**Background**

Our laboratory studies how people judge the size and stiffness of virtual objects. We need a finger-worn haptic ring. It sits on the base of the index finger and carries a small platform that another fingertip presses or swipes. The platform rises, falls and pushes back, and its surface feels the touch. Pump, valves and electronics stay in a bench case.

**Goals**

- The platform travels at least 10 mm straight up and down, at up to 70 mm/s.
- It pushes back with 6.5 N (0.66 kg) at any height.
- The surface reports the press and the direction of a sideways swipe of up to 3 N. The ring also reports the platform's height.
- If the supply fails, the platform goes down by itself.
- The worn mass is 18 g, without bench case and leads.
- It fits fingers of 17 to 22 mm diameter.

**Constraints**

- It survives a 50 N press anywhere on the surface at the end of travel.
- In any position it is at most 70 mm across, and the touched surface is at most 50 mm above the back of the finger.
- The bench case gives air at up to 200 kPa through a 2 mm tube with a 1 mm bore, and 3.3 V at up to 50 mA. Signals go by one four-way lead and one six-way flat cable, both at 1.0 mm pitch. Everything leaves toward the wrist.
- It is used indoors, on dry hands.
- We need 30 a year, at about €400 each for material, bought parts and shop time.
- A small prototype workshop builds it. Its laser engraves to one depth only, it has no inkjet printer, and one technician assembles everything by hand.

# The design

**What the finger asks of the ring**

1. **Air does the lifting.** Pushing 6.5 N at 70 mm/s takes 0.46 W. The electrical supply gives 3.3 V × 50 mA = 0.17 W, so a motor on the ring is out.

2. **Working load and abuse load take separate paths.** The drive is sized for 6.5 N at the weakest height. The 50 N press goes into solid stops.

**Keeping the platform level in so little height**

3. **Four folding legs guide the platform.** Their folds lie in two directions at right angles, which leaves only the lift free. The alternative is a telescopic post. The gap between base and platform is 16 mm at the bottom and 27 mm at the top, so two 16 mm halves overlap by only 5 mm when raised. A 3 N swipe, about 19 mm above the middle of that overlap, puts 10 to 13 N on the ends of the bore. At a friction of 0.3 that costs some 7 N, more than the 6.5 N wanted.

4. **The links are 14.7 mm from fold to fold.** The travel is 11 mm, with the upper links between about 28° and 63° from level. With 20 mm links at the same angles the surface would stand about 51 mm above the finger, over the limit, and the width would reach 70 mm. With 10 mm links, even 10 mm of travel would end beyond 70°, with the legs nearly straight.

**Twelve folds without twelve pins**

5. **The hinges are polyimide film, 0.05 mm thick, laminated between glass-epoxy plates.** Pinned hinges would mean 360 pins a year to fit by hand, each with play. The film is never creased. At the knee 2.4 mm of it is bare, and an even bend through 118° strains it by 0.025 × 2.06 / 2.4 = 2.1 %.

6. **Thrust goes past the film.** Film this thin would buckle under the legs' thrust. It therefore crosses each fold only in the middle 11 mm, and two 3.2 mm ears beside it carry the push. At base and platform the ears rock in a corner between two tab plates. At the knee they turn in a round groove of 0.75 mm radius in an aluminium seat.

7. **The leg plates are G10.** At the highest pouch pull I estimate 120 MPa in a driven lower link, still to be tested. G10 bears about 350 MPa; cheaper phenolic, at about 100, would break.

**Getting lift from flat cloth**

8. **Two pouches pull the left and right knees inward.** A bellows under the platform needs only 6.5 N / 0.2 MPa = 33 mm², about 6.5 mm across. But it would be 27 mm tall at the top and likely to bow, and it needs its own mould. Pouches are laser-cut from ordinary life-jacket cloth and heat-sealed, which suits 30 a year and the price.

9. **Both pouches are rooms in one strip that runs over a crown under the platform.** They pull against each other through unbroken cloth, so nothing has to grip their inner ends. Each shortens by about 2 mm over the travel. A nylon thread of 0.4 mm keeps the duct between them open where the pull would press it shut.

10. **The bottom of the travel decides the force.** At the bottom stop each strap moves only 0.08 mm per millimetre of lift, so 6.5 N needs 6.5 / (2 × 0.08) ≈ 41 N a strap. I estimate a lift of 8.3 N there at 200 kPa.

11. **Strength is set by a stalled pouch.** An unstretching room of 16 × 21 mm, 3.5 % short of flat, pulls 0.2 × 16 × 21 × cos 0.46 / 0.46 ≈ 130 N. I size for 140 N. The doubled strap, 10.8 mm wide, then carries 140 / (2 × 10.8 × 0.3) = 22 MPa against the cloth's 67. The two driven knee seats are 7075-T6. The idle ones carry no strap and are cheaper 6061-T6.

**Ending the stroke, and coming down alone**

12. **Six 3.2 mm posts on the base stop the platform at the bottom.** Two stand under its middle, and four under arms at its corners, 29.7 mm apart. With the middle two alone, a press at the cap's edge would tip the platform, and the folds and hanger may bear only about 20 N there at the worst tolerances. The cap reaches 6.7 mm from the centre, so every press on it falls between the corner posts. One of them bears at most 50 × (14.85 + 6.7) / 29.7 = 36 N; standing free, it would buckle at about 85 N. The platform's arm then sees 36 × 7.2 / 9.4 ≈ 28 MPa, and PA12 bears about 45. If the middle posts come out 0.3 mm too high, the platform tips by about 1° before a corner is caught, less than under a 3 N swipe. At the top, a slotted hanger under the platform catches a screw that runs through both middle posts. A centred stop load passes through no fold.

13. **A spring brings the platform down.** It pulls with 0.3 N at the bottom and 0.8 N at the top. The black air loop inside the legs bears up with 0.05 N at most.

**Feeling the touch and the height**

14. **The skin has four pixels.** Their sum gives the press and their differences the swipe. With supply and guard that fills the six ways. Rubber pyramids of two heights, coated with conductive ink, stand over comb electrodes, under a stiff cap. The laser engraves to one depth, so the pad comes from a small mould.

15. **Height is read at the front and rear base folds, where there are no pouches.** Each hinge film there carries a printed half bridge. With no inkjet, the ink goes on through stencils.

**Holding on to different fingers**

16. **A ratchet band closes the ring.** Each ridge changes the diameter by about 0.6 mm, and the range is 16 to 23 mm. Air tube and wires are held on the base at the wrist side, so their pull stays off the platform. The skin's flat cable has to leave from the platform, where a screwed clamp takes its pull.

**Making**

- Base, platform and bands: sintered PA12, with pilot holes drilled to size. The bands are printed on edge, so that they bend along the layers.
- Manifold: printed resin, which is airtight. Its passages are flushed before curing.
- Leg plates and films: laser-cut, stacked flat on pins and hot-pressed. Every layer therefore needs pin holes; most use their screw holes.
- Knee seats: milled and anodised.
- Pouches and straps: laser-cut cloth, sealed and welded. A jig sets the length from bead to bead, because the lift depends on it.
- Bought: screws, nuts, sockets, plug, flat cable, barbs, tube and thread.

**Assembly and service**

1. Thread the bands together and screw them into the base. Fit the terminal board.
2. Slide the sensor tails into their sockets, screw down the four lower laminates, glue in the tube union and hook the spring into its well.
3. Seal the pouches, weld on the straps, and glue the strip and barb to the manifold. Leak-test this air drive.
4. Screw the upper laminates and the air drive under the platform.
5. Lower this head onto the legs with the strap beads in their pockets. Bolt the knees, drive the stop screw and hook on the spring.
6. Stick on the skin, clamp its ribbon, plug in and lace the lead, push on the tubes, and calibrate.

The air drive is one spare part. To change it, take off the air loop, spring and stop screw, then undo the knees and the manifold's two screws.

**Check against the brief**

- Travel 10 mm: met as drawn, 2 + 9 = 11 mm. The top stop's missing cushion and the posts' error in height must together take no more than the 1 mm to spare.
- 6.5 N at any height: to be tested; estimated 8.3 N at the weakest point. An error of 0.3 mm in the strip's length shifts it by about a fifth, at worst to 6.6 N, so the jig must hold the length at least that closely.
- 70 mm/s: to be tested both ways. Going down untouched, only the spring empties the pouches, so the flow through the 1 mm bore has to be worked out for the tube's full length.
- Press and swipe: to be tested. An off-centre press reads partly as a swipe, and I expect a 3 N swipe to tilt the platform by 3 to 4°. The swipe acts 1.1 mm above the middle of the pad, so 6.5 N pressed just 3 × 1.1 / 6.5 = 0.5 mm off centre looks the same. This stays open: the controller must read the swipe from the change since first touch, or the skin needs a sensor for shear alone.
- Height signal: to be tested and calibrated.
- Down on supply failure: to be tested, above all from the top stop, where vented legs have little to seat their ears. The vented pouches, 26 mm wide when flat, must also slip down between corner posts that leave them 26.5 mm. A print that is 0.3 mm off uses up those 0.25 mm a side, so the seals must become narrower or the posts stand wider.
- 18 g: missed. I estimate 21 g; the glass-epoxy legs are the price of strength, and the corner posts with their arms add 1.4 g. Can your experiments bear 21 g?
- Fingers of 17 to 22 mm: met, 16 to 23 mm.
- 50 N anywhere: to be tested. Every press on the cap falls between the corner posts, and the most loaded one bears 36 N of the 85 N at which it would buckle. Before release the stops must have borne 50 N at the cap's edges and corners.
- 70 mm across: met, about 60 mm over the knees at the bottom stop, leads apart.
- 50 mm high: met, 41 mm at the top stop.
- Bench supply: met, 200 kPa and about 3 of the 50 mA at 3.3 V. The 2 x 1 mm tube, four-way lead and six-way flat cable, both at 1.0 mm pitch, all leave toward the wrist.
- Indoors, on dry hands: met; the skin's vent and the sockets are open, which only dry use allows.
- €400: not costed; material, bought parts and the technician's hours have to be priced before release. Flat laser-cut legs, ordinary cloth and high-strength alloy at only two knees serve it.

One more weak spot: a free platform driven up at full pressure would hit the top stop too hard. The controller can't vent the pouches in time when a finger slips off, so the top stop needs a cushion, within the 1 mm of travel to spare, and a test of such slips at 200 kPa before anyone wears the ring. Even 8 N over the 11 mm of travel, caught within 1 mm, means about 90 N on the 1.4 mm stop screw, so cushion, screw and hanger have to be worked out together. The model doesn't yet have this cushion.

design.py (build123d, millimetres) builds the pieces and their assembly, and ends with product, the parts list, where each made piece names the folder of its shop programs. Its other words: bodies: what moves as one, the first standing still; joins: how the copies of a body hold; joints: a tree, each at 0 in the pose drawn; flexible: thin and springy; stops: copies that meet at the end of a range; loops: pins that close a linkage; springs: their two ends; cables: drawn only; order: each copy with the way it comes from, and how far; show: about six seconds of the product at work; stands: false if it is held, hung or bolted down; mounted: what a wall, door or bench holds; slings: cloth or cord fast to two bodies; in_place: wound, tied or threaded where it sits; limbs: a latch, tab or flap that bends as part of its piece; carries: the load of its use; yearly: how many are made in a year; spec: the ratings, loads, sizes and flows of such a product; drives: what moves each axis; tools: tool points with their payload. Part 1 of 2:

FILE: design.py
"""Finger-worn origami haptic ring. Four folding legs guide a platform with a force-sensing skin; two air pouches lift it."""
from math import acos, asin, atan2, copysign, cos, degrees, hypot, radians, sin, sqrt, tan

from build123d import *


# Screws form their own thread in the frames, two diameters deep or more; the knees have M1.6 bolts and ISO 4035 nuts
THREAD_D, CLEAR_D, SMALL_D, SMALL_CLEAR_D, COUNTERBORE_D = 1.6, 1.8, 1.4, 1.6, 2.9
SMALL_HEAD, LOW_HEAD, SMALL_LOW_HEAD = (2.5, 0.8), (2.8, 0.5), (2.5, 0.5)  # diameter and height: JCIS 10-70 types 3 and 2
NUT_AF, NUT_H = 3.2, 1
SHORT_L, LONG_L, TOP_SCREW_L, MANIFOLD_SCREW_L = 4, 5, 4.5, 6
THREAD_PITCH, FORMING_PITCH, SMALL_PITCH = 0.35, 0.64, 0.5
PILOT_UNDER, SHORT_PILOT, LONG_PILOT = 0.4, 4, 4.7  # printed so much under the thread, then drilled to 0.8 of it; depths
LEAD_IN, FIT = 0.3, 0.3  # chamfers; play a side between printed pieces

# Leg laminate: film between two plates. The layers are stacked flat on pins, hot-pressed with sheet adhesive, and only then folded.
PLATE_T, FILM_T, OUTER_T = 0.4, 0.05, 0.8  # the upper links have a thicker outer plate
STACK = 2 * PLATE_T + FILM_T
LEG_W, LINK, LEG_HOLE_D, TIP_R = 18, 14.7, 5, 1
FOLD_X = 12.5  # base and top folds from the centre
POSE, MID_STROKE = 55, 8  # links from level; they lie so much flatter halfway through their swing
TAB_L, TAB_CORNER, SCREW_AT = 5, 2, 3
TAB_PITCH = 12
KNEE_PITCH, KNEE_BOLT_AT = 10, 3.3
DRIVEN_PITCH = 14  # the bolts of the left and right knees stand wider, since the straps run between them
STACKING_D, STACKING_AT, STACKING_PITCH = 1, 11, 14  # pin holes of the upper links; the other plates are pinned by their screw holes
# The film crosses each fold in the middle and only bends: by 2.5 % at most.
FOLD_W, FRAME_GAP, KNEE_GAP = 11, 1.2, 1.7  # bare film: its width, and how far the plates stand back from the fold
BASE_SLACK, TOP_SLACK = 0.05, 0.1  # the bare film is so much longer than an even arc, so that ears cut too long can't pull it taut
NECK_LAP, FILM_BUTT = 0.3, 0.2  # the film stays narrow so far into the plates; the gap between top and knee film
# The thrust goes past the film, through two ears at each end of a link, which it keeps seated over the whole stroke.
# At the frames the inner plate's ears stand with one edge on the tab's floor plate, and with the other against its tab plate.
EAR_W = 3.2
LINK_EAR, TAB_EAR, FLOOR_EAR = -0.05, 0.36, -0.4  # from a base or top fold
TAB_T = 1.2  # the tab plate is so thick that an ear which a swipe lifts off its floor still bears on it
NOTCH_AT, NOTCH_W = 3, 6  # its notch between the screws clears the spring and the pouches
# At the knee the outer plate's ears turn in a round groove of the knee seat, at the centre of the film's own bending.
SEAT_T, GROOVE_R, GROOVE_WALL, GROOVE_H, NOSE_R = 1.4, 0.75, 0.45, 0.6, 1
CHANNEL_W, CHANNEL_H, POCKET_AT, POCKET_R, LIP_R = 11.2, 0.65, 3.5, 0.5, 0.3  # the strap's way under the seat, the pocket for its bead, and the edge between them

# Bend sensor and its tail, which fits a Hirose FH34SRJ socket: four ways at 0.5, 0.3 thick
TAIL_W, TAIL_T, TAIL_L, TAIL_Y, TAIL_POLES, TAIL_PITCH = 2.5, 0.3, 2.6, -5.3, 4, 0.5
TAIL_ROOT, BOW_TURN, BOW_R, BOW_FLAT = 0.8, 36, 2.2, 0.1  # 6.5 of the tail is free, and bows up: it takes 0.3 of error in height or length
GAUGE_W, LEAD_W = 0.5, 0.5
ZIF_W, ZIF_L, ZIF_H, ZIF_AT, ZIF_DEPTH = 4, 3.8, 1, 0.6, 2.2

# Ring
FINGER_D, RING_Z = 20, 14.5
BAND_W, BAND_T, BAND_EDGE, BAND_PLAY = 9.5, 0.8, 0.3, 0.1
TONGUE_W, TONGUE_T, RIDGE_H, RIDGE_STEP, RIDGE_LAND, RIDGES = 5, 0.8, 0.8, 9, 1, 21  # step and land in degrees
TUNNEL_W, TUNNEL_H, MOUTH_H = 6, 2.7, 2.4  # the tongue's way through root and saddle, and its flared mouth
BAND_TOP, BAND_END = 44, 268  # degrees round the finger from the far side, over the top
STEP_FROM, STEP_TO, TONGUE_END = 372, 352, 143  # the far band steps out to the tongue
BUCKLE_FROM, BUCKLE_TO, BUCKLE_W, BUCKLE_H = 197, 217, 10, 2
PAWL_ROOT, PAWL_END, PAWL_T, PAWL_TIP_T, PAWL_RIDGE, LUMP_L = 204, 261, 1.7, 1.2, 12, 3.5
PAWL_PRELOAD = 0.2  # its tooth presses so far into the tongue
RAIL_TO = 250  # two rails keep the band curved under the pawl's tooth
BRIDGE_FROM, BRIDGE_TO, BRIDGE_T, BRIDGE_LIFT = 225, 231, 0.8, 0.55  # it stops the pawl's lift short of yield
ROOT_IN, ROOT_OUT, ROOT_LOW, LEDGE, LEDGE_H = 7, 11.6, 6.8, 1, 1.7
TENON_W, TENON_H = 6.5, 2.1

# Base frame
BASE_W, BASE_T, BASE_CORNER, BASE_EDGE, BASE_TOP = 27, 5.5, 2.5, 1, 33.5
SADDLE_TOP, SADDLE_LOW, SADDLE_H, SADDLE_R = 21, 11.6, 4, 7  # its length at the slab and at its foot, height, flank radius
BAND_SCREW_DOWN, CHEEK_T = 1.6, 1.1  # the band's screws go in from the wrist side, under the slab
EYE_X, EYE_Y, EYE_Z, EYE_L, EYE_WALL = 9.7, 11.6, 4.5, 3, 0.8  # holds the air line's union
TIE_X, TIE_W, TIE_T, HORN_W, HORN_T, HORN_END = 18, 1.4, 0.3, 4, 1.3, 1  # the sensor wires are laced to a horn under their plug

# Stops: at the bottom the manifold meets two posts, and the platform's arms meet four more; at the top the manifold's slotted hanger meets a screw's plain shank between the two
RISE, DROP = 2, 9
POST_D, POST_X, POST_Y = 3.2, 3.4, 5.75
STAND_R, ARM_L, ARM_W = 21, 13, 5  # the corner posts stand so far from the centre, outside legs, pouches and air line; the arms that reach them, as wide as the terminal board's arm, which sets ARM_W again below
PIN_D, PIN_L, PIN_DOWN, PIN_SEAT = SMALL_D, 16, 1.6, 7.8
HANGER_T, HANGER_WALL, SLOT_W = 2.8, 1.2, 2  # the slot also catches a hard sideways swipe
HANGER_FOOT, HANGER_R, HANGER_ROOT_R, HANGER_NOSE = 2, 0.9, 0.5, 0.6  # the wall under the slot, which strikes the screw; corners, root and lead-in

# Return spring: hooked round a bar in a well of the base and a bar on the manifold, it pulls with 0.3 N at the bottom and 0.8 N at the top
SPRING_WIRE, SPRING_D, SPRING_COILS, SPRING_FREE = 0.22, 2.5, 36, 12.3  # free length inside the hooks
SPRING_X, SPRING_LOW_Y, SPRING_LOW_Z, SPRING_HIGH_Y, BAR_D = -0.9, 4.7, 30.3, 8.8, 1
SPRING_WELL_D, SPRING_WELL_Y, SPRING_WELL_Z, FORK_W = 4, 5.3, 29, 4.6

# Terminal board, let into the top of the base
BOARD_X0, BOARD_X1, BOARD_W, BOARD_T, BOARD_SINK, BOARD_CORNER = -7.9, 14.2, 7.8, 0.8, 0.9, 0.6
BOARD_SCREW, ARM_W, ARM_TO, WINDOW_PLAY = (1.2, -5.5), 5, 7.3, 0.5
SOCKET_W, SOCKET_L, SOCKET_H, WELL_L = 6, 4.25, 2.9, 5.6  # JST SH, four ways, side entry; its mouth is flush with the base
PLUG_W, PLUG_L, PLUG_H, NOSE_L, NOSE_H, KEY, PLUG_GRIP = 5, 5, 2.8, 3, 1.8, 0.4, 0.04
POLES, POLE_PITCH = 4, 1
WIRE_D = 1  # AWG 28, 0.8 in the plug and sleeved behind it; drawn at one size

# Platform and skin
PLATFORM_W, PLATFORM_T = 24, 3.3
LUG_L, LUG_H = 1.2, 1.8  # they back the floor plates over the upper links' ears
SKIN_W, CAP_W, SKIN_CORNER, TAIL_X = 16, 13.4, 0.6, 12
SPACER_T, VENT_W, PAD_T, BOSS_W, BOSS_H, CAP_T = 0.25, 1, 0.8, 10.6, 0.3, 0.4
MOAT_W, TETHER_W, TETHER_R = 1.3, 1.5, 0.5  # the slots round the boss, under the cap, and the four tethers across them
PIXEL_T = 0.4  # the thinnest stock board
PIXEL_W, PIXEL_PITCH, WINDOW_W, SKIN_POLES, SKIN_PAD_PITCH = 5.2, 6.2, 14, 6, 2
PYRAMID_PITCH, PYRAMID_ROWS, PYRAMID_TIP = 1.1, 4, 0.1
TALL, SHORT = (0.8, 0.3), (0.6, 0.22)  # base and height of the pyramids in a pixel's outer and inner rows
RIBBON_X, RIBBON_W, RIBBON_T, ARC_X, ARC_R = 9, 13, 0.1, 12.5, 31
SPLICE_W, SPLICE_FROM, SPLICE_TO, SPLICE_LAP = 12, 11, 36, 10  # degrees along the ribbon's arc
FFC_W, FFC_TO, FFC_RUN = 7, 38, 14  # flat cable, six ways at 1.0, with no stiffener at this end
CLAMP_L, CLAMP_W, CLAMP_T, CLAMP_PITCH = 3.7, 23, 0.6, 18.6

# Pouches: both are rooms in one strip of two skins, which runs from knee to knee over the manifold's crown
# Skins and straps are life-jacket cloth: 210 den nylon with TPU on both faces, 1000 N per 50 mm or more (ISO 1421) along the warp, which runs from knee to knee
CLOTH_T, SEAM_W = 0.3, 2.5  # the seal along each edge
ROOM_L, ROOM_W, ROOM_AT = 16, 21, 1.2  # as sealed flat, with 0.5 to spare at the bottom stop; from the crown
PILLOW = [(0, 14.1, 17.4, 4), (1.2, 12.2, 15.6, 4), (2.2, 9.2, 12.6, 3.6), (2.9, 5.8, 8.4, 2.6), (3.2, 3, 4.6, 1.3)]  # swollen: height, length, width, corner
SEAM_DOWN, CROWN_FLAT, CROWN_R, DUCT_D = 3, 1.5, 2, 1.2  # the seam over the crown, from the platform's underside and centre; the duct between the rooms
AIRWAY_D, AIRWAY_IN = 0.4, 10  # the thread in the duct, and how far it reaches into each room
STRAP_W, STRAP_FREE, STRAP_SPREAD, BEAD_D = 10.8, 1.1, 20, 0.8
LAP_L, LAP_W, LAP_TIP_W = 8, ROOM_W, 7  # a strap's weld laps flare over the end seal, and taper on up the room
LAP_RISE, LAP_BEND, LAP_R = 56, 30, 4.5  # how they lie on the swollen room: slope at its foot, turn and radius above
MANIFOLD_L, MANIFOLD_W, MANIFOLD_H, MANIFOLD_PITCH = 5.8, 14.6, 5.8, 10
PILLAR_D, PILLAR_SEAT, GLUE_PLAY = 3.2, 0.4, 0.1  # two pillars of the platform pass through the strip and seat in the manifold
PASSAGE_D, PASSAGE_X, PASSAGE_DOWN = 0.9, 1.9, 4.7  # it goes round the front screw
INLET_Y, INLET_TURN, INLET_TILT, INLET_L, INLET_D = -6.9, -130, 10, 3, 2.8
TUBE_D, TUBE_BORE = 2, 1
BARB_D, BARB_L, BARB_CONE, SHANK_D, SHANK_L, UNION_D, FLANGE_D, FLANGE_T = 1.6, 3, 1.5, 1.3, 2.5, 2.1, 2.8, 0.6  # fittings for 2 x 1 tube

# Worked-out places
BORE_R = FINGER_D / 2
BAND_R = BORE_R + BAND_T
TONGUE_R = BAND_R + BAND_PLAY + TONGUE_T
TUNNEL_R, PAWL_R = BAND_R + TUNNEL_H, BAND_R + BUCKLE_H
PAWL_BACK = PAWL_R + (PAWL_T + PAWL_TIP_T) / 2  # halfway along it
BRIDGE_R = PAWL_BACK + BRIDGE_LIFT
BASE_UNDER = BASE_TOP - BASE_T
ROOT_Y, BAND_SCREW_Z = (ROOT_IN + ROOT_OUT) / 2, BASE_UNDER - BAND_SCREW_DOWN
BOARD_Z = BASE_TOP - BOARD_SINK
HORN_TOP = BOARD_Z - SOCKET_H - GLUE_PLAY
SCREW_R = FOLD_X - SCREW_AT
REGISTER_W = 2 * (FOLD_X - TAB_L) - FIT  # a square land on each frame sets the four tabs at right angles
BASE_FOLD_Z = BASE_TOP + STACK / 2
KNEE_X, KNEE_Z = FOLD_X + LINK * cos(radians(POSE)), BASE_FOLD_Z + LINK * sin(radians(POSE))
TOP_FOLD_Z = 2 * KNEE_Z - BASE_FOLD_Z
PLATFORM_Z = TOP_FOLD_Z + STACK / 2
SKIN_Z = PLATFORM_Z + PLATFORM_T
POST_TOP = PLATFORM_Z - MANIFOLD_H - DROP
PIN_Z, PIN_TURN = POST_TOP - PIN_DOWN, degrees(atan2(POST_Y, POST_X))
HANGER_W, HANGER_END = SLOT_W + 2 * HANGER_WALL, PIN_Z - PIN_D / 2 - RISE - HANGER_FOOT
CLAMP_X = TAIL_X - CLAMP_L / 2
SPLICE_R = ARC_R - RIBBON_T  # where the tracks of ribbon, splice and flat cable meet
KNEE_LIFT = STACK / 2 + SEAT_T + FILM_T / 2  # the knee fold lies so far inside the lower link
LOWER_SLOPE, LOWER_L = POSE - degrees(asin(KNEE_LIFT / LINK)), sqrt(LINK**2 - KNEE_LIFT**2)
KNEE_TURN = LOWER_SLOPE + POSE
EAR_MID = (FILM_T + OUTER_T) / 2  # the groove's centre lies in the middle of the outer plate, and its bottom is level with the seat's face
GROOVE_ALONG = (GROOVE_R - FILM_T / 2 - EAR_MID * cos(radians(KNEE_TURN))) / sin(radians(KNEE_TURN))
GROOVE_X = EAR_MID * sin(radians(KNEE_TURN)) - GROOVE_ALONG * cos(radians(KNEE_TURN))
UPPER_EAR = GROOVE_ALONG - sqrt(GROOVE_R**2 - (OUTER_T / 2) ** 2)  # from the knee fold: both edges of an ear touch the groove
NOSE_X, NOSE_Z = GROOVE_X - GROOVE_R - GROOVE_WALL + NOSE_R, CHANNEL_H - SEAT_T + NOSE_R  # the centre of the seat's nose
TAIL_END = FOLD_X - ZIF_AT + ZIF_DEPTH

# Frames of the right leg: the origin lies on a fold, X runs along the plate
FOOT = Pos(FOLD_X, 0, BASE_FOLD_Z) * Rot(0, 0, 180)
LOWER = Pos(FOLD_X, 0, BASE_FOLD_Z) * Rot(0, -LOWER_SLOPE, 0)
TOP = Pos(FOLD_X, 0, TOP_FOLD_Z) * Rot(0, 0, 180)
UPPER = Pos(FOLD_X, 0, TOP_FOLD_Z) * Rot(0, POSE, 0)
KNEE = Pos(KNEE_X, 0, KNEE_Z) * Rot(0, -LOWER_SLOPE, 0)
SEAT = KNEE * Pos(0, 0, -FILM_T / 2)
# A pouch lies on the common tangent of the manifold's crown and the seat's nose.
TO_NOSE = (SEAT * Pos(NOSE_X, 0, NOSE_Z)).position - Vector(CROWN_FLAT, 0, PLATFORM_Z - SEAM_DOWN - CROWN_R)
WRAP_R = NOSE_R + CHANNEL_H / 2
POUCH_SLOPE = degrees(atan2(-TO_NOSE.Z, TO_NOSE.X) + asin((CROWN_R + WRAP_R) / TO_NOSE.length))
POUCH_L = sqrt(TO_NOSE.length**2 - (CROWN_R + WRAP_R) ** 2) - STRAP_FREE
STRAP_TURN = LOWER_SLOPE + POUCH_SLOPE
POUCH = Pos(CROWN_FLAT, 0, -SEAM_DOWN - CROWN_R) * Rot(0, POUCH_SLOPE, 0) * Pos(0, 0, CROWN_R)  # its seam, from the platform's underside
INLET = Pos(PASSAGE_X, INLET_Y, -PASSAGE_DOWN) * Rot(0, 0, INLET_TURN) * Rot(0, 90 + INLET_TILT, 0) * Pos(0, 0, INLET_L)  # Z points out of the manifold
LOW_BAR, HIGH_BAR = Vector(SPRING_X, SPRING_LOW_Y, SPRING_LOW_Z), Vector(SPRING_X, SPRING_HIGH_Y, PLATFORM_Z - MANIFOLD_H + BAR_D / 2)
SPRING, SPRING_L = Location(Plane(LOW_BAR, (1, 0, 0), HIGH_BAR - LOW_BAR)) * Pos(0, 0, BAR_D / 2), (HIGH_BAR - LOW_BAR).length - BAR_D
EYE = Pos(EYE_X, EYE_Y, BASE_TOP + EYE_Z) * Rot(0, 90, 0)
PIN = Pos(0, 0, PIN_Z) * Rot(0, 0, PIN_TURN) * Rot(0, -90, 0) * Pos(0, 0, PIN_SEAT)  # under the stop screw's head
MID = (Align.CENTER, Align.CENTER, Align.MIN)
HANG = (Align.CENTER, Align.CENTER, Align.MAX)
ALONG = (Align.MIN, Align.CENTER)
FLIP, TO_WRIST = Rot(180, 0, 0), Rot(0, 90, 0)


def polar(radius, angle):
    return Vector(radius * cos(radians(angle)), radius * sin(radians(angle)))


def pair(x, pitch):
    return [(x, pitch / 2), (x, -pitch / 2)]


def pilot_hole(thread, depth):
    CounterSinkHole((thread - PILOT_UNDER) / 2, thread / 2 + LEAD_IN / 3, depth, 90)


def sector(inner, outer, start, end):
    """A piece of a ring, anticlockwise from start to end."""
    with BuildSketch() as sketch:
        with BuildLine():
            a = CenterArc((0, 0), inner, start, end - start)
            b = CenterArc((0, 0), outer, start, end - start)
            Line(a @ 0, b @ 0)
            Line(a @ 1, b @ 1)
        make_face()
    return sketch.sketch


def fold_section(flat, leg, turn, thickness, radius):
    """A strip that runs along +X for flat from a fold at the origin, and back for leg, turned up by turn."""
    with BuildSketch() as sketch:
        with BuildLine():
            inside, outside = [
                FilletPolyline((flat, up), (up * tan(radians(turn / 2)), up), polar(leg, 180 - turn) + polar(up, 90 - turn), radius=radius + thickness / 2 - up)
                for up in (thickness / 2, -thickness / 2)
            ]
            Line(inside @ 0, outside @ 0)
            Line(inside @ 1, outside @ 1)
        make_face()
    return sketch.sketch


def course(start, heading, steps):
    """The edges of a line that takes steps of (run, turn, radius); a turn to the left is positive."""
    edges, point = [], Vector(start)
    for run, turn, radius in steps:
        edges.append(Edge.make_line(point, point + polar(run, heading)))
        point = edges[-1] @ 1
        if turn:
            centre = point + polar(copysign(radius, turn), heading + 90)
            edges.append(Edge.make_three_point_arc(*[centre + polar(copysign(radius, turn), heading - 90 + turn * share) for share in (0, 0.5, 1)]))
            point, heading = edges[-1] @ 1, heading + turn
    return edges


def strip_section(start, heading, steps, thickness):
    """A strip of that thickness along such a line."""
    left, right = [course(Vector(start) + polar(side, heading + 90), heading, [(run, turn, radius - side * copysign(1, turn)) for run, turn, radius in steps])
                   for side in (thickness / 2, -thickness / 2)]
    return Face(Wire([*left, *right, Edge.make_line(left[0] @ 0, right[0] @ 0), Edge.make_line(left[-1] @ 1, right[-1] @ 1)]))


# Leg plates: glass-epoxy


def leg_outline(start, end, holes, tip=None, ears=()):
    """A layer of a tab or link, measured from its fold. Its far end is square, "round" or "cut"; each pair of ears runs from one place to another."""
    with BuildSketch() as sketch:
        with Locations((start, 0)):
            Rectangle(end - start, LEG_W, align=ALONG)
        corners = sketch.vertices().group_by(Axis.X)[-1]
        if tip == "round":
            fillet(corners, TIP_R)
        if tip == "cut":
            chamfer(corners, TAB_CORNER)
        for first, last in ears:
            with Locations(*pair(first, LEG_W - EAR_W)):
                Rectangle(last - first, EAR_W, align=ALONG)
        for spots, diameter in holes:
            with Locations(*spots):
                Circle(diameter / 2, mode=Mode.SUBTRACT)
    return sketch.sketch


OPENING = [([(LINK / 2, 0)], LEG_HOLE_D)]


def tab_outline(start, ears=()):
    return leg_outline(start, TAB_L, [(pair(SCREW_AT, TAB_PITCH), CLEAR_D)], "cut", ears)


def knee_bolts(driven, fold=0):
    """The pouches drive the left and right legs; the front and rear legs, which have the openings, are idle."""
    return pair(fold + KNEE_BOLT_AT, DRIVEN_PITCH if driven else KNEE_PITCH)


def knee_outline(start, driven):
    return leg_outline(start, TAB_L, [(knee_bolts(driven), CLEAR_D)], "round")


def lower_outline(start, holed, ears=()):
    """The lower link runs on past the knee and takes the bolts."""
    return leg_outline(start, LOWER_L + TAB_L, [(knee_bolts(not holed, LOWER_L), CLEAR_D)] + OPENING * holed, "round", ears)


def upper_outline(start, end, holed, ears=()):
    return leg_outline(start, end, [(pair(STACKING_AT, STACKING_PITCH), STACKING_D)] + OPENING * holed, None, ears)


def plate(outline, thickness=PLATE_T):
    with BuildPart() as part:
        extrude(outline, amount=thickness)
    return part.part


FRAME_EARS, KNEE_EARS = [(LINK_EAR, FRAME_GAP)], [(LINK - KNEE_GAP, LINK - UPPER_EAR)]


def make_tab_plate():
    """The inner plate of a tab: the link's ears bear against its ears."""
    with BuildSketch() as sketch:
        add(tab_outline(FRAME_GAP, [(TAB_EAR, FRAME_GAP)]))
        with Locations((NOTCH_AT, 0)):
            RectangleRounded(TAB_L, NOTCH_W, TIP_R, align=ALONG, mode=Mode.SUBTRACT)
    return plate(sketch.sketch, TAB_T)


def make_floor_plate():
    """The outer plate of a tab: it lies on the frame and runs on under the link's ears, so that one laminate holds both faces of their corner."""
    return plate(tab_outline(FRAME_GAP, [(FLOOR_EAR, FRAME_GAP)]))


def make_knee_plate():
    """It lies on the film, under the nuts, and butts against the walls of the seat's groove."""
    return plate(knee_outline(KNEE_GAP, driven=True))


def make_idle_knee_plate():
    return plate(knee_outline(KNEE_GAP, driven=False))


def knee_seat_block(driven):
    """A milled block between the film and the lower link. The upper link stands in its groove."""
    front, under = NOSE_X - NOSE_R, CHANNEL_H - SEAT_T
    with BuildPart() as part:
        with BuildSketch(Plane.XZ):
            with BuildLine():
                RadiusArc((NOSE_X, under), (front, NOSE_Z), NOSE_R)
                Polyline((front, NOSE_Z), (front, GROOVE_H), (KNEE_GAP, GROOVE_H), (KNEE_GAP, 0), (TAB_L, 0), (TAB_L, -SEAT_T), (NOSE_X, -SEAT_T), (NOSE_X, under))
            make_face()
            with Locations((GROOVE_X, GROOVE_R)):
                Circle(GROOVE_R, mode=Mode.SUBTRACT)
        extrude(amount=LEG_W / 2, both=True)
        extrude(knee_outline(front, driven), amount=SEAT_T, both=True, mode=Mode.INTERSECT)
        with Locations((GROOVE_X, 0, 0)):  # the film's way out of the groove
            Box(TAB_L, LEG_W - 2 * EAR_W, GROOVE_H, align=(Align.MIN, Align.CENTER, Align.MIN), mode=Mode.SUBTRACT)
    return part.part


def make_idle_knee_seat():
    return knee_seat_block(driven=False)


def make_knee_seat():
    """It stands on two lands, so that the knee bolts clamp nothing soft. The pouch's strap turns round its nose, runs through its channel, and ends in a bead in its pocket."""
    under = CHANNEL_H - SEAT_T
    with BuildPart() as part:
        add(knee_seat_block(driven=True))
        with Locations((NOSE_X, 0, under)):
            Box(TAB_L, CHANNEL_W, CHANNEL_H, align=(Align.MIN, Align.CENTER, Align.MAX), mode=Mode.SUBTRACT)
        with BuildSketch(), Locations((POCKET_AT, 0)):
            RectangleRounded(TAB_L, CHANNEL_W, POCKET_R, align=ALONG)
        extrude(amount=-SEAT_T, mode=Mode.SUBTRACT)
        with BuildSketch(Plane.XZ), Locations((POCKET_AT - LIP_R, under + LIP_R)):
            Rectangle(LIP_R, LIP_R, align=(Align.MIN, Align.MAX))
            Circle(LIP_R, mode=Mode.SUBTRACT)
        extrude(amount=CHANNEL_W / 2 - POCKET_R, both=True, mode=Mode.SUBTRACT)
    return part.part


def make_lower_plate():
    """The inner plate of a lower link; only it has ears."""
    return plate(lower_outline(FRAME_GAP, False, FRAME_EARS))


def make_holed_lower_plate():
    return plate(lower_outline(FRAME_GAP, True, FRAME_EARS))


def make_back_plate():
    """The outer plate of a lower link."""
    return plate(lower_outline(FRAME_GAP, False))


def make_holed_back_plate():
    return plate(lower_outline(FRAME_GAP, True))


def make_upper_plate():
    """The outer plate of an upper link, with its ears at the knee."""
    return plate(upper_outline(FRAME_GAP, LINK - KNEE_GAP, False, KNEE_EARS), OUTER_T)


def make_holed_upper_plate():
    return plate(upper_outline(FRAME_GAP, LINK - KNEE_GAP, True, KNEE_EARS), OUTER_T)


def make_inner_plate():
    """The inner plate of an upper link, with its ears at the top fold."""
    return plate(upper_outline(FRAME_GAP, LINK - KNEE_GAP, False, FRAME_EARS))


def make_holed_inner_plate():
    return plate(upper_outline(FRAME_GAP, LINK - KNEE_GAP, True, FRAME_EARS))


# Hinge films of polyimide. They are never creased; they keep the ears in their seats and carry the sideways loads.
FRAME_NECK, KNEE_NECK = FRAME_GAP + NECK_LAP, KNEE_GAP + NECK_LAP


def bend_radius(turn, gap, slack=0):
    """Of the middle of a bare film. With no slack it bends evenly from plate to plate; with slack it leaves the plates straight, and bends more tightly between."""
    setback = tan(radians(turn / 2))
    return gap / setback - slack / (2 * setback - radians(turn))


def rocking_point(slope):
    """A base or top fold turns about the point that lies square over both edges of its ears at mid-stroke."""
    lean = polar(PLATE_T, slope - MID_STROKE)
    return Pos(TAB_EAR - lean.Y, 0, lean.X - FILM_T / 2)


def film(tab, link, turn, gap, slack=0):
    """Two flat panels, each measured from the fold, and the bare film between them."""
    neck = gap + 2 * NECK_LAP
    with BuildPart() as part:
        extrude(tab, amount=FILM_T / 2, both=True)
        extrude(Rot(0, 180 + turn, 0) * link, amount=FILM_T / 2, both=True)
        extrude(Plane.XZ * fold_section(neck, neck, turn, FILM_T, bend_radius(turn, gap, slack) - FILM_T / 2), amount=FOLD_W / 2, both=True)
    return part.part


def make_lower_film():
    return film(tab_outline(FRAME_NECK), lower_outline(FRAME_NECK, False), LOWER_SLOPE, FRAME_GAP, BASE_SLACK)


def sensor_panel():
    """The tab, and the root of the tail, where the leads turn in behind a foot screw."""
    outer, inner = TAIL_Y - TAIL_W / 2, TAIL_Y + TAIL_W / 2
    with BuildSketch() as sketch:
        add(tab_outline(FRAME_NECK))
        Polygon((TAB_L, outer), (TAB_L + TAIL_ROOT, outer), (TAB_L + TAIL_ROOT, inner), (TAB_L, inner + TAIL_ROOT), align=None)
    return sketch.sketch


def tail_steps():
    """The tail is cut 0.4 longer than its way to the socket, and so stands in a bow."""
    bow = [(BOW_FLAT, turn, BOW_R) for turn in (BOW_TURN, -2 * BOW_TURN, BOW_TURN)]
    return [*bow, (TAIL_END - (course((TAB_L + TAIL_ROOT, 0), 0, bow)[-1] @ 1).X, 0, 0)]


def make_bend_sensor_film():
    """A printed half bridge: a gauge of 4.7 kilohms lies wholly on the inside of the bare fold, its twin on the tab, and silver leads run along the tail."""
    with BuildPart() as part:
        add(film(sensor_panel(), lower_outline(FRAME_NECK, True), LOWER_SLOPE, FRAME_GAP, BASE_SLACK))
        extrude(Plane.XZ.offset(-TAIL_Y) * strip_section((TAB_L + TAIL_ROOT, 0), 0, tail_steps(), FILM_T), amount=TAIL_W / 2, both=True)
    return part.part


def make_tail_stiffener():
    with BuildSketch() as sketch:
        Rectangle(TAIL_L, TAIL_W, align=ALONG)
    return plate(sketch.sketch, TAIL_T - FILM_T)


def top_panel():
    return upper_outline(FRAME_NECK, (LINK - FILM_BUTT) / 2, True)


def knee_panel():
    """The knee film's half of the upper link, measured from the knee."""
    return Pos(LINK, 0) * Rot(0, 0, 180) * upper_outline((LINK + FILM_BUTT) / 2, LINK - KNEE_NECK, True)


def make_top_film():
    return film(tab_outline(FRAME_NECK), top_panel(), POSE, FRAME_GAP, TOP_SLACK)


def make_knee_film():
    # it butts against the top film in mid-link, on the same pins, where one sheet could run through
    return film(knee_outline(KNEE_NECK, driven=True), knee_panel(), KNEE_TURN, KNEE_GAP)


def make_idle_knee_film():
    return film(knee_outline(KNEE_NECK, driven=False), knee_panel(), KNEE_TURN, KNEE_GAP)


# Air drive


def crown_steps(radius, wing):
    """From the left end of the strip, over the crown, to the right end."""
    return [(wing, -POUCH_SLOPE, radius), (2 * CROWN_FLAT, -POUCH_SLOPE, radius), (wing, 0, 0)]


def crown_start(wing, up=0):
    point = (POUCH * Pos(wing, 0, up)).position
    return Vector(-point.X, point.Z)


def roof(up, thickness, width, wing):
    """A layer that lies so far above the seam, and runs so far down both pouches."""
    with BuildPart() as part:
        extrude(Plane.XZ * strip_section(crown_start(wing, up), POUCH_SLOPE, crown_steps(CROWN_R + up, wing), thickness), amount=width / 2, both=True)
    return part.part


def duct(diameter, up=0, wing=ROOM_AT + SEAM_W):
    """It joins the two rooms, over the crown: so far above the seam, and so far down both pouches."""
    path = Plane.XZ * Wire(course(crown_start(wing, up), POUCH_SLOPE, crown_steps(CROWN_R + up, wing)))
    with BuildPart() as part:
        with BuildSketch(Plane(path @ 0, (0, 1, 0), path % 0)):
            Circle(diameter / 2)
        sweep(path=path)
    return part.part


def pillows(side, cloth):
    """The upper (1) or lower (-1) halves of both swollen rooms, with so much cloth round them."""
    with BuildPart() as pillow:
        for height, length, width, corner in PILLOW:
            with BuildSketch(Plane.XY.offset(side * (height + cloth))), Locations((ROOM_AT + PILLOW[0][1] / 2, 0)):
                RectangleRounded(length + cloth, width + cloth, corner + cloth / 2)
        loft()
    return [Rot(0, 0, turn) * POUCH * pillow.part for turn in (0, 180)]


POUCH_W = PILLOW[0][2] + 2 * SEAM_W
PILLARS, PILLAR_HOLE_D = pair(0, MANIFOLD_PITCH), PILLAR_D + 2 * GLUE_PLAY


def pouch_skin(side):
    """Nylon, coated with polyurethane on both faces. Two flat skins are heat-sealed everywhere but over the rooms and their duct.
    A pouch shortens as it swells, and lies flat when vented. The two pull against each other through unbroken cloth, so that nothing grips their inner ends."""
    # drawn swollen, with no puckers in the rim
    with BuildPart() as part:
        add(duct(DUCT_D + 2 * CLOTH_T))
        add(roof(-side * DUCT_D / 2, DUCT_D, POUCH_W, POUCH_L), mode=Mode.SUBTRACT)
        add(roof(side * CLOTH_T / 2, CLOTH_T, POUCH_W, POUCH_L))
        add(pillows(side, CLOTH_T))
        add(pillows(side, 0), mode=Mode.SUBTRACT)
        add(duct(DUCT_D), mode=Mode.SUBTRACT)
        with Locations(*PILLARS):
            Cylinder(PILLAR_HOLE_D / 2, 2 * MANIFOLD_H, mode=Mode.SUBTRACT)
        if side < 0:
            Cylinder(PASSAGE_D / 2, 2 * MANIFOLD_H, mode=Mode.SUBTRACT)
    return part.part


def make_pouch_skin():
    return pouch_skin(1)


def make_ported_skin():
    """The lower skin is glued onto the crown round its port, where the pull always presses it down."""
    return pouch_skin(-1)


def make_airway_thread():
    """Fishing line with its ends melted round, sealed in between the skins. It holds the duct open where their pull would press it flat on the crown,
    so that the pouches vent to the last, and it is too long to slide out of either room."""
    return duct(AIRWAY_D, (DUCT_D - AIRWAY_D) / 2, ROOM_AT + AIRWAY_IN)


# The strap's two plies: the middles of each in the seat's channel, and of their bends
PLY_Z = {1: CHANNEL_H - SEAT_T - CLOTH_T / 2, -1: CLOTH_T / 2 - SEAT_T}
PLY_R, LOOP_R = LIP_R + CLOTH_T / 2, (BEAD_D + CLOTH_T) / 2
LOOP_REACH = hypot(LOOP_R + PLY_R, CLOTH_T)
LOOP_TURN = degrees(acos((PLY_R - LOOP_R + PLY_Z[1] - PLY_Z[-1]) / LOOP_REACH) - atan2(CLOTH_T, LOOP_R + PLY_R))  # how steeply the upper ply comes down from the bead
BEAD_X = POCKET_AT - LIP_R + (LOOP_R + PLY_R) * sin(radians(LOOP_TURN)) + CLOTH_T * cos(radians(LOOP_TURN))
BEAD = Pos(BEAD_X, 0, PLY_Z[-1] + LOOP_R)
FLARE_L = POUCH_L - ROOM_AT - PILLOW[0][1] - CLOTH_T / 2 - (PLY_R + CLOTH_T / 2) * tan(radians(LAP_RISE / 2))  # so much of a lap lies on the end seal
TAPER_L = LAP_L - FLARE_L - radians(LAP_RISE) * PLY_R  # and so much on the room
LAP = Pos(NOSE_X, 0, NOSE_Z) * Rot(0, STRAP_TURN, 0) * Pos(-STRAP_FREE - FLARE_L, 0, -WRAP_R)  # on the pouch's seam, at the foot of the room


def ply(side):
    """The upper (1) or lower (-1) ply: its run on the end seal, its slanted run to the nose, and its turn and radius there."""
    radius, spread = NOSE_Z - PLY_Z[side], radians(STRAP_SPREAD)
    slant = (side * (radius * cos(spread) - WRAP_R) + 1.5 * CLOTH_T - PLY_R * (1 - cos(spread))) / sin(spread)
    return FLARE_L + STRAP_FREE - (side * radius + PLY_R) * sin(spread) - slant * cos(spread), slant, STRAP_TURN + side * STRAP_SPREAD, radius


def strap_steps():
    """From the lower skin round the nose, round the bead, and back to the upper skin."""
    (low_lap, *low_wrap), (lap, slant, turn, radius) = ply(-1), ply(1)
    tip = TAPER_L - CLOTH_T - radians(LAP_BEND) * LAP_R
    return [(tip, LAP_BEND, LAP_R), (CLOTH_T, -LAP_RISE, PLY_R), (low_lap, STRAP_SPREAD, PLY_R), tuple(low_wrap),
            (BEAD_X - NOSE_X, 180 + LOOP_TURN, LOOP_R), (CLOTH_T, -LOOP_TURN, PLY_R), (POCKET_AT - LIP_R - NOSE_X, -turn, radius),
            (slant, STRAP_SPREAD, PLY_R), (lap, -LAP_RISE, PLY_R), (CLOTH_T, LAP_BEND, LAP_R), (tip, 0, 0)]


def lap_outline():
    with BuildSketch() as sketch:
        Polygon((0, LAP_W / 2), (0, -LAP_W / 2), (FLARE_L, -STRAP_W / 2), (FLARE_L, STRAP_W / 2), align=None)
    return sketch.sketch


def lap_offcuts():
    """The two corners that taper a lap, measured from its tip."""
    past_tip = LAP_TIP_W / 2 - CLOTH_T * (STRAP_W - LAP_TIP_W) / 2 / TAPER_L
    with BuildSketch() as sketch:
        Polygon((-CLOTH_T, past_tip), (TAPER_L, STRAP_W / 2), (TAPER_L, LAP_W / 2), (-CLOTH_T, LAP_W / 2), align=None)
        mirror(about=Plane.XZ)
    return sketch.sketch


def make_pouch_strap():
    """One strip, doubled round a wire into a bead that can't pass the knee seat's channel. Each end is welded on the outside of one skin
    and takes that skin's half of the pull, so that none of it crosses the air seal."""
    climb = course((0, 0), LAP_RISE - LAP_BEND, strap_steps()[:2])  # from the lower lap's tip to the end seal
    tip, chord = Vector(0, -1.5 * CLOTH_T) - climb[-1] @ 1, climb[-1] @ 0
    with BuildPart() as part:
        extrude(LAP * (Plane.XZ * strip_section(tip, LAP_RISE - LAP_BEND, strap_steps(), CLOTH_T)), amount=STRAP_W / 2, both=True)
        for side in (1, -1):
            taper = LAP * Pos(tip.X, 0, -side * tip.Y) * Rot(0, side * degrees(atan2(chord.Y, chord.X)), 0)
            extrude(taper * lap_offcuts(), amount=2 * CLOTH_T, both=True, mode=Mode.SUBTRACT)
            extrude(LAP * Pos(0, 0, side * 1.5 * CLOTH_T) * lap_outline(), amount=CLOTH_T / 2, both=True)
    return part.part


def make_bead_wire():
    with BuildPart() as part:
        Cylinder(BEAD_D / 2, STRAP_W, rotation=(90, 0, 0))
    return part.part


def hanger_section(play=0):
    with BuildSketch() as sketch:
        RectangleRounded(HANGER_T + 2 * play, HANGER_W + 2 * play, HANGER_R + play, rotation=PIN_TURN)
    return sketch.sketch


def make_manifold():
    """The crown that carries the pouches, the passage from the inlet to their port, the hanger of the top stop and the spring's bar. Z = 0 is the platform's underside."""
    slot_end, slot_top, crown = HANGER_END + HANGER_FOOT, PIN_Z + PIN_D / 2 + DROP + FIT, -SEAM_DOWN - CLOTH_T
    corners = [(0, 0, crown), (0, 0, -PASSAGE_DOWN), (PASSAGE_X, -PASSAGE_X, -PASSAGE_DOWN), (PASSAGE_X, INLET_Y, -PASSAGE_DOWN), INLET.position]
    with BuildPart() as part:
        with Locations((0, 0, -MANIFOLD_H)):
            Box(MANIFOLD_L, MANIFOLD_W, MANIFOLD_H + crown, align=MID)
        with BuildSketch(Plane.XZ):
            with BuildLine():  # the flanks fall away more steeply than the pouches ever do
                flank = CROWN_FLAT + (CROWN_R - CLOTH_T) * tan(radians(45 / 2))
                edge = FilletPolyline((-flank - MANIFOLD_H, crown - MANIFOLD_H), (-flank, crown), (flank, crown), (flank + MANIFOLD_H, crown - MANIFOLD_H), radius=CROWN_R - CLOTH_T)
                Line(edge @ 0, edge @ 1)
            make_face()
        extrude(amount=MANIFOLD_W, both=True, mode=Mode.INTERSECT)
        extrude(Pos(0, 0, HANGER_END - PLATFORM_Z) * hanger_section(), amount=PLATFORM_Z - MANIFOLD_H - HANGER_END)
        fillet(part.edges(Select.LAST).group_by(Axis.Z)[-1], HANGER_ROOT_R)
        chamfer(part.edges().group_by(Axis.Z)[0], HANGER_NOSE)
        with BuildSketch(Plane.YZ.rotated((0, 0, PIN_TURN)).shift_origin((0, 0, -PLATFORM_Z))), Locations((0, (slot_end + slot_top) / 2)):
            SlotOverall(slot_top - slot_end, SLOT_W, rotation=90)
        extrude(amount=HANGER_T, both=True, mode=Mode.SUBTRACT)
        with Locations((SPRING_X, SPRING_HIGH_Y, BAR_D / 2 - MANIFOLD_H)):
            Cylinder(BAR_D / 2, FORK_W - BAR_D, rotation=(0, 90, 0))
            with Locations((0, BAR_D, 0)), GridLocations(FORK_W - BAR_D / 2 - FIT, 0, 2, 1):
                Box(BAR_D / 2 + FIT, SPRING_HIGH_Y + 2 * BAR_D - MANIFOLD_W / 2, BAR_D, align=(Align.CENTER, Align.MAX, Align.CENTER))
        with Locations(INLET):
            Cylinder(INLET_D / 2, INLET_L, align=HANG)
            Cylinder((SHANK_D + GLUE_PLAY) / 2, SHANK_L, align=HANG, mode=Mode.SUBTRACT)
        add(duct(DUCT_D + 2 * CLOTH_T), mode=Mode.SUBTRACT)
        with BuildLine() as passage:
            FilletPolyline(*corners, radius=PASSAGE_D / 2 + GLUE_PLAY)
        with BuildSketch(Plane.XY.offset(crown)):
            Circle(PASSAGE_D / 2)
        sweep(path=passage.line, mode=Mode.SUBTRACT)
        with Locations((0, 0, crown)), Locations(*PILLARS):
            CounterBoreHole(SMALL_CLEAR_D / 2, PILLAR_HOLE_D / 2, PILLAR_SEAT, MANIFOLD_H)
    return part.part


def make_return_spring():
    # drawn from bar to bar, without the hooks that reach round them
    with BuildPart() as part:
        with BuildSketch():
            Circle(SPRING_D / 2)
            Circle(SPRING_D / 2 - SPRING_WIRE, mode=Mode.SUBTRACT)
        extrude(amount=SPRING_L)
    return part.part


def barb(start, way):
    """The outline of a barb for 2 x 1 tube, from its root to its tip."""
    neck = start + way * (BARB_L - BARB_CONE)
    return [(SHANK_D / 2, start), (SHANK_D / 2, neck), (BARB_D / 2, neck), ((TUBE_BORE + GLUE_PLAY) / 2, start + way * BARB_L)]


def fitting(outline):
    bore = PASSAGE_D / 2
    with BuildPart() as part:
        with BuildSketch(Plane.XZ):
            Polygon((bore, outline[0][1]), *outline, (bore, outline[-1][1]), align=None)
        revolve(axis=Axis.Z)
    return part.part


def make_inlet_barb():
    return fitting([(SHANK_D / 2, -SHANK_L), *barb(0, 1)[1:]])


def make_tube_union():
    """The tether plugs on here. Its pull seats the flange on the base's eye, and never reaches the platform."""
    return fitting([*barb(-FLANGE_T, -1)[::-1], (FLANGE_D / 2, -FLANGE_T), (FLANGE_D / 2, 0), (UNION_D / 2, 0), (UNION_D / 2, EYE_L), *barb(EYE_L, 1)])


# Frames
PILLAR_H = SEAM_DOWN + CLOTH_T + PILLAR_SEAT
TAB_HOLES = [hole for side in (1, -1) for x, y in pair(side * SCREW_R, TAB_PITCH) for hole in ((x, y), (y, x))]
PLATFORM_HOLES = [((x, y, 0), SMALL_D) for x, y in TAB_HOLES] + [((x, y, -PILLAR_H), SMALL_D) for x, y in PILLARS]
BASE_HOLES = [((x, y, BASE_TOP), THREAD_D, LONG_PILOT) for x, y in TAB_HOLES] + [((*BOARD_SCREW, BOARD_Z), SMALL_D, SHORT_PILOT)]
CLAMP_HOLES = pair(CLAMP_X, CLAMP_PITCH)
BAND_SCREWS = [Pos(x, y, BAND_SCREW_Z) * TO_WRIST for x, y in pair(BAND_W / 2 + CHEEK_T, 2 * ROOT_Y)]


def stop_arms():
    """They reach out from a frame's corners: the base's carry the corner posts, and the platform's come down on them."""
    with BuildSketch() as sketch:
        with PolarLocations(STAND_R + (ARM_W - ARM_L) / 2, 4, 45):
            RectangleRounded(ARM_L, ARM_W, POST_D / 2)
    return sketch.sketch


def make_platform():
    with BuildPart() as part:
        Box(PLATFORM_W, PLATFORM_W, PLATFORM_T, align=MID)
        fillet(part.edges().filter_by(Axis.Z), 2 * LEAD_IN)
        chamfer(part.edges().group_by(Axis.Z)[-1], LEAD_IN)
        Box(REGISTER_W, REGISTER_W, PLATE_T, align=HANG)
        with BuildPart(mode=Mode.PRIVATE) as lug:
            with BuildSketch(Plane.XZ):
                Polygon((0, 0), (LUG_L, 0), (LUG_L, LUG_H / 2), (0, LUG_H), align=None)
            extrude(amount=EAR_W / 2, both=True)
        with PolarLocations(PLATFORM_W / 2, 4), Locations(*pair(0, LEG_W - EAR_W)):
            add(lug.part)
        with Locations(*PILLARS):
            Cylinder(PILLAR_D / 2, PILLAR_H, align=HANG)
        chamfer(part.edges().group_by(Axis.Z)[0], LEAD_IN)
        extrude(stop_arms(), amount=PLATFORM_T)
        for hole, thread in PLATFORM_HOLES:
            with Locations(Pos(hole) * FLIP):
                pilot_hole(thread, PLATFORM_T + PILLAR_H)
        with Locations((0, 0, PLATFORM_T)), Locations(*CLAMP_HOLES):
            pilot_hole(SMALL_D, PLATFORM_T)
    return part.part

def make_base_frame():
    """A slab on a saddle. It stands in its place: the finger's axis runs along X at RING_Z."""
    saddle_low = BASE_UNDER - SADDLE_H
    with BuildPart() as part:
        with BuildSketch(Plane.XY.offset(BASE_UNDER)):
            RectangleRounded(BASE_W, BASE_W, BASE_CORNER)
        extrude(amount=BASE_T)
        fillet(part.edges().group_by(Axis.Z)[0], BASE_EDGE)
        chamfer(part.edges().group_by(Axis.Z)[-1], LEAD_IN)
        with Locations((0, 0, BASE_TOP)):
            Box(REGISTER_W, REGISTER_W, PLATE_T, align=MID)
        with BuildSketch(Plane.XZ):
            with BuildLine():
                Polyline((SADDLE_TOP / 2, BASE_UNDER), (-SADDLE_TOP / 2, BASE_UNDER))
                RadiusArc((-SADDLE_TOP / 2, BASE_UNDER), (-SADDLE_LOW / 2, saddle_low), SADDLE_R)
                Line((-SADDLE_LOW / 2, saddle_low), (SADDLE_LOW / 2, saddle_low))
                RadiusArc((SADDLE_LOW / 2, saddle_low), (SADDLE_TOP / 2, BASE_UNDER), SADDLE_R)
            make_face()
            with Locations((0, BASE_UNDER)):
                Rectangle(BAND_W, BASE_UNDER - RING_Z - ROOT_LOW, align=(Align.CENTER, Align.MAX))
        extrude(amount=ROOT_OUT, both=True)
        with Locations((0, 0, RING_Z)):
            Cylinder(BORE_R, BASE_W, rotation=(0, 90, 0), mode=Mode.SUBTRACT)
        extrude(Plane.YZ.shift_origin((0, 0, RING_Z)) * sector(BAND_R, TUNNEL_R, 0, 180), amount=TUNNEL_W / 2, both=True, mode=Mode.SUBTRACT)
        # seats of the band roots, which their screws draw against the wrist-side cheek
        with Locations((0, 0, BASE_UNDER)), Locations(*pair(0, 2 * ROOT_Y)):
            Box(TENON_W + 2 * FIT, ROOT_OUT - ROOT_IN + 2 * FIT, TENON_H + FIT, align=MID, mode=Mode.SUBTRACT)
            with Locations((-FIT / 2, 0)):
                Box(BAND_W + FIT, ROOT_OUT - ROOT_IN + 2 * FIT, BASE_UNDER - RING_Z, align=HANG, mode=Mode.SUBTRACT)
        with Locations(*BAND_SCREWS):
            Cylinder(SMALL_CLEAR_D / 2, CHEEK_T, align=HANG, mode=Mode.SUBTRACT)
            Cylinder(COUNTERBORE_D / 2, SADDLE_TOP / 2, align=MID, mode=Mode.SUBTRACT)
        # recess of the terminal board, with wells for its socket, the hanger and the spring
        with BuildSketch(Plane.XY.offset(BOARD_Z)):
            add(board_outline(FIT))
        extrude(amount=BOARD_SINK + PLATE_T, mode=Mode.SUBTRACT)
        with Locations((BASE_W / 2 - WELL_L, 0, HORN_TOP)):
            Box(BASE_W, BOARD_W + 2 * FIT, BASE_TOP - HORN_TOP, align=(Align.MIN, Align.CENTER, Align.MIN), mode=Mode.SUBTRACT)
        with BuildSketch(Plane.XY.offset(BOARD_Z)):  # this well runs through into the tongue's tunnel
            add(hanger_section(WINDOW_PLAY))
        extrude(amount=-BASE_T, mode=Mode.SUBTRACT)
        with Locations((SPRING_X, SPRING_WELL_Y, SPRING_WELL_Z)):
            Cylinder(SPRING_WELL_D / 2, BASE_T, align=MID, mode=Mode.SUBTRACT)
        with Locations(LOW_BAR):
            Cylinder(BAR_D / 2, SPRING_WELL_D + BAR_D, rotation=(0, 90, 0))
        with BuildSketch(Plane.XY.offset(HORN_TOP)):
            with Locations((BASE_W / 2 - BASE_EDGE, 0)):
                Rectangle(TIE_X + TIE_W / 2 + FIT - BASE_W / 2 + BASE_EDGE, HORN_W, align=ALONG)
            with Locations((TIE_X + TIE_W / 2 + FIT / 2, 0)):
                RectangleRounded(HORN_END, HORN_W + HORN_END, LEAD_IN, align=ALONG)
        extrude(amount=-HORN_T)
        with Locations((POST_X, POST_Y, BOARD_Z), (-POST_X, -POST_Y, BOARD_Z)):
            Cylinder(POST_D / 2, POST_TOP - BOARD_Z, align=MID)
        chamfer(part.edges().group_by(Axis.Z)[-1], LEAD_IN)
        with Locations(PIN):
            Cylinder(COUNTERBORE_D / 2, POST_D, align=MID, mode=Mode.SUBTRACT)
            Cylinder(SMALL_CLEAR_D / 2, PIN_SEAT, align=HANG, mode=Mode.SUBTRACT)
            Cylinder((PIN_D - PILOT_UNDER) / 2, PIN_L + POST_D, align=HANG, mode=Mode.SUBTRACT)
        extrude(Pos(0, 0, BASE_TOP - PLATFORM_T) * stop_arms(), amount=PLATFORM_T)
        with Locations((0, 0, BASE_TOP)), PolarLocations(STAND_R, 4, 45):
            Cylinder(POST_D / 2, PLATFORM_Z - DROP - BASE_TOP, align=MID)
        chamfer(part.edges().group_by(Axis.Z)[-1], LEAD_IN)
        with BuildSketch(Plane(EYE)):
            Circle((UNION_D + GLUE_PLAY) / 2 + EYE_WALL)
            Rectangle(EYE_Z + BASE_EDGE, UNION_D, align=ALONG)
            Circle((UNION_D + GLUE_PLAY) / 2, mode=Mode.SUBTRACT)
        extrude(amount=EYE_L)
        for hole, thread, depth in BASE_HOLES:
            with Locations(hole):
                pilot_hole(thread, depth)
    return part.part


# Finger band. The origin lies on the finger's axis.


def band_root(side):
    """The block that plugs into the saddle, on the far (1) or near (-1) side."""
    top, ledge = BASE_UNDER - RING_Z, ROOT_LOW + LEDGE_H
    outline = [(ROOT_IN, ROOT_LOW), (ROOT_OUT + LEDGE, ROOT_LOW), (ROOT_OUT + LEDGE, ledge), (ROOT_OUT, ledge + LEDGE), (ROOT_OUT, top), (ROOT_IN, top)]
    with BuildPart() as part:
        with BuildSketch(Plane.YZ):
            Polygon(*[(side * y, z) for y, z in outline[::side]], align=None)
            Circle(BORE_R, mode=Mode.SUBTRACT)
        extrude(amount=BAND_W / 2, both=True)
        with Locations((0, side * ROOT_Y, top)):
            Box(TENON_W, ROOT_OUT - ROOT_IN, TENON_H, align=MID)
        chamfer(part.edges().group_by(Axis.Z)[-1], LEAD_IN)
        with Locations(Pos(BAND_W / 2, side * ROOT_Y, BAND_SCREW_Z - RING_Z) * TO_WRIST):
            pilot_hole(SMALL_D, LONG_PILOT)
    return part.part


def hoop(inner, outer, width, start, end, edge=BAND_EDGE):
    """A length of band with rounded edges."""
    with BuildPart() as part:
        with BuildSketch(Plane(Rot(start, 0, 0))), Locations((0, (inner + outer) / 2)):
            RectangleRounded(width, outer - inner, edge)
        revolve(axis=Axis.X, revolution_arc=end - start)
    return part.part


def make_buckle_band():
    """The near half. The pawl springs from the buckle; about 5 N on the lump under it lift it out of the ridges."""
    catch = TONGUE_END + PAWL_RIDGE * RIDGE_STEP + 2 * RIDGE_LAND
    tooth, mouth = TONGUE_R - PAWL_PRELOAD, ROOT_LOW + MOUTH_H
    with BuildPart() as part:
        add(band_root(-1))
        add(hoop(BORE_R, BAND_R, BAND_W, 180 - BAND_TOP, BAND_END))
        extrude(Plane.YZ * sector(BAND_R, TUNNEL_R, 90, 180), amount=TUNNEL_W / 2, both=True, mode=Mode.SUBTRACT)
        with BuildSketch(Plane.YZ):
            Polygon((-ROOT_OUT - LEDGE + LEAD_IN, ROOT_LOW), (-BAND_R, ROOT_LOW), (-sqrt(TUNNEL_R**2 - mouth**2), mouth), align=None)
        extrude(amount=TUNNEL_W / 2, both=True, mode=Mode.SUBTRACT)
        add(hoop(BORE_R + BAND_T / 2, PAWL_R + PAWL_T, BUCKLE_W, BUCKLE_FROM, BUCKLE_TO))
        add(hoop(BORE_R + BAND_T / 2, PAWL_R, BUCKLE_W, BUCKLE_TO, RAIL_TO))
        add(hoop(BAND_R, BRIDGE_R + BRIDGE_T, TUNNEL_W + 2 * BRIDGE_T, BRIDGE_FROM, BRIDGE_TO, edge=BRIDGE_T))
        for outer, start in ((PAWL_R, 180), (BRIDGE_R, PAWL_ROOT)):
            extrude(Plane.YZ * sector(BAND_R, outer, start, BAND_END), amount=TUNNEL_W / 2, both=True, mode=Mode.SUBTRACT)
        with BuildSketch(Plane.YZ):
            with BuildLine():
                inside = CenterArc((0, 0), PAWL_R, PAWL_ROOT, PAWL_END - PAWL_ROOT)
                back = ThreePointArc(polar(PAWL_R + PAWL_T, PAWL_ROOT), polar(PAWL_BACK, (PAWL_ROOT + PAWL_END) / 2), polar(PAWL_R + PAWL_TIP_T, PAWL_END))
                Line(inside @ 0, back @ 0)
                Line(inside @ 1, back @ 1)
            make_face()
            Polygon(polar(tooth, catch), polar(PAWL_R + FIT, catch), polar(PAWL_R + FIT, catch + RIDGE_STEP), polar(tooth, catch + RIDGE_LAND), align=None)
            lump = polar(PAWL_R + PAWL_TIP_T / 2, PAWL_END)
            with Locations((lump.X, -RING_Z)):
                RectangleRounded(LUMP_L, RING_Z + lump.Y, LEAD_IN, align=(Align.CENTER, Align.MIN))
        extrude(amount=TONGUE_W / 2, both=True)
    return part.part


def make_toothed_band():
    """The far half. It steps out and narrows to a ridged tongue, which laps round the near half."""
    step = BAND_T + BAND_PLAY
    with BuildPart() as part:
        add(band_root(1))
        add(hoop(BORE_R, BAND_R, BAND_W, STEP_FROM, 360 + BAND_TOP))
        for angle, inner, thickness, width in ((STEP_FROM, BORE_R, BAND_T, BAND_W), (STEP_TO, BORE_R + step, TONGUE_T, TONGUE_W)):
            with BuildSketch(Plane(Rot(angle, 0, 0))), Locations((0, inner + thickness / 2)):
                RectangleRounded(width, thickness, BAND_EDGE)
        loft()
        with BuildSketch(Plane.YZ):
            add(sector(BORE_R + step, TONGUE_R, TONGUE_END, STEP_TO))
            with PolarLocations(0, RIDGES, TONGUE_END + RIDGE_STEP, RIDGES * RIDGE_STEP):
                Polygon(polar(TONGUE_R - FIT, 2 - RIDGE_STEP), polar(TONGUE_R + RIDGE_H, 0), polar(TONGUE_R + RIDGE_H, RIDGE_LAND), polar(TONGUE_R - FIT, RIDGE_LAND), align=None)
        extrude(amount=TONGUE_W / 2, both=True)
    return part.part


# Force-sensing skin and its lead


def pixels():
    return GridLocations(PIXEL_PITCH, PIXEL_PITCH, 2, 2)


def clamp_outline():
    with BuildSketch() as sketch:
        with Locations((CLAMP_X, 0)):
            RectangleRounded(CLAMP_L, CLAMP_W, SKIN_CORNER)
        with Locations(*CLAMP_HOLES):
            Circle(SMALL_CLEAR_D / 2, mode=Mode.SUBTRACT)
    return sketch.sketch


def make_pixel_layer():
    with BuildPart() as part:
        with BuildSketch() as sketch:
            with Locations((-SKIN_W / 2, 0)):
                RectangleRounded(SKIN_W / 2 + TAIL_X, SKIN_W, SKIN_CORNER, align=ALONG)
            add(clamp_outline())
            fillet(sketch.vertices().filter_by(lambda v: abs(v.X - TAIL_X + CLAMP_L) + abs(abs(v.Y) - SKIN_W / 2) < 1e-4), SKIN_CORNER)
        extrude(amount=PIXEL_T)
    return part.part


def make_skin_spacer():
    """A frame under the pad's rim. A gap facing the ribbon's clamp vents the room inside, so that no trapped air carries the finger.
    It is 0.05 thinner than the tall pyramids, which the pad's tethers therefore keep on the combs."""
    with BuildPart() as part:
        with BuildSketch():
            RectangleRounded(SKIN_W, SKIN_W, SKIN_CORNER)
            RectangleRounded(WINDOW_W, WINDOW_W, SKIN_CORNER, mode=Mode.SUBTRACT)
            Rectangle(SKIN_W, VENT_W, align=ALONG, mode=Mode.SUBTRACT)
        extrude(amount=SPACER_T)
    return part.part


def make_skin_cap():
    """The stiff plate that the finger touches. It keeps the finger off the pad's rim and covers its slots, and rocks on the pyramids as one under a swipe."""
    with BuildSketch() as sketch:
        RectangleRounded(CAP_W, CAP_W, SKIN_CORNER)
    return plate(sketch.sketch, CAP_T)
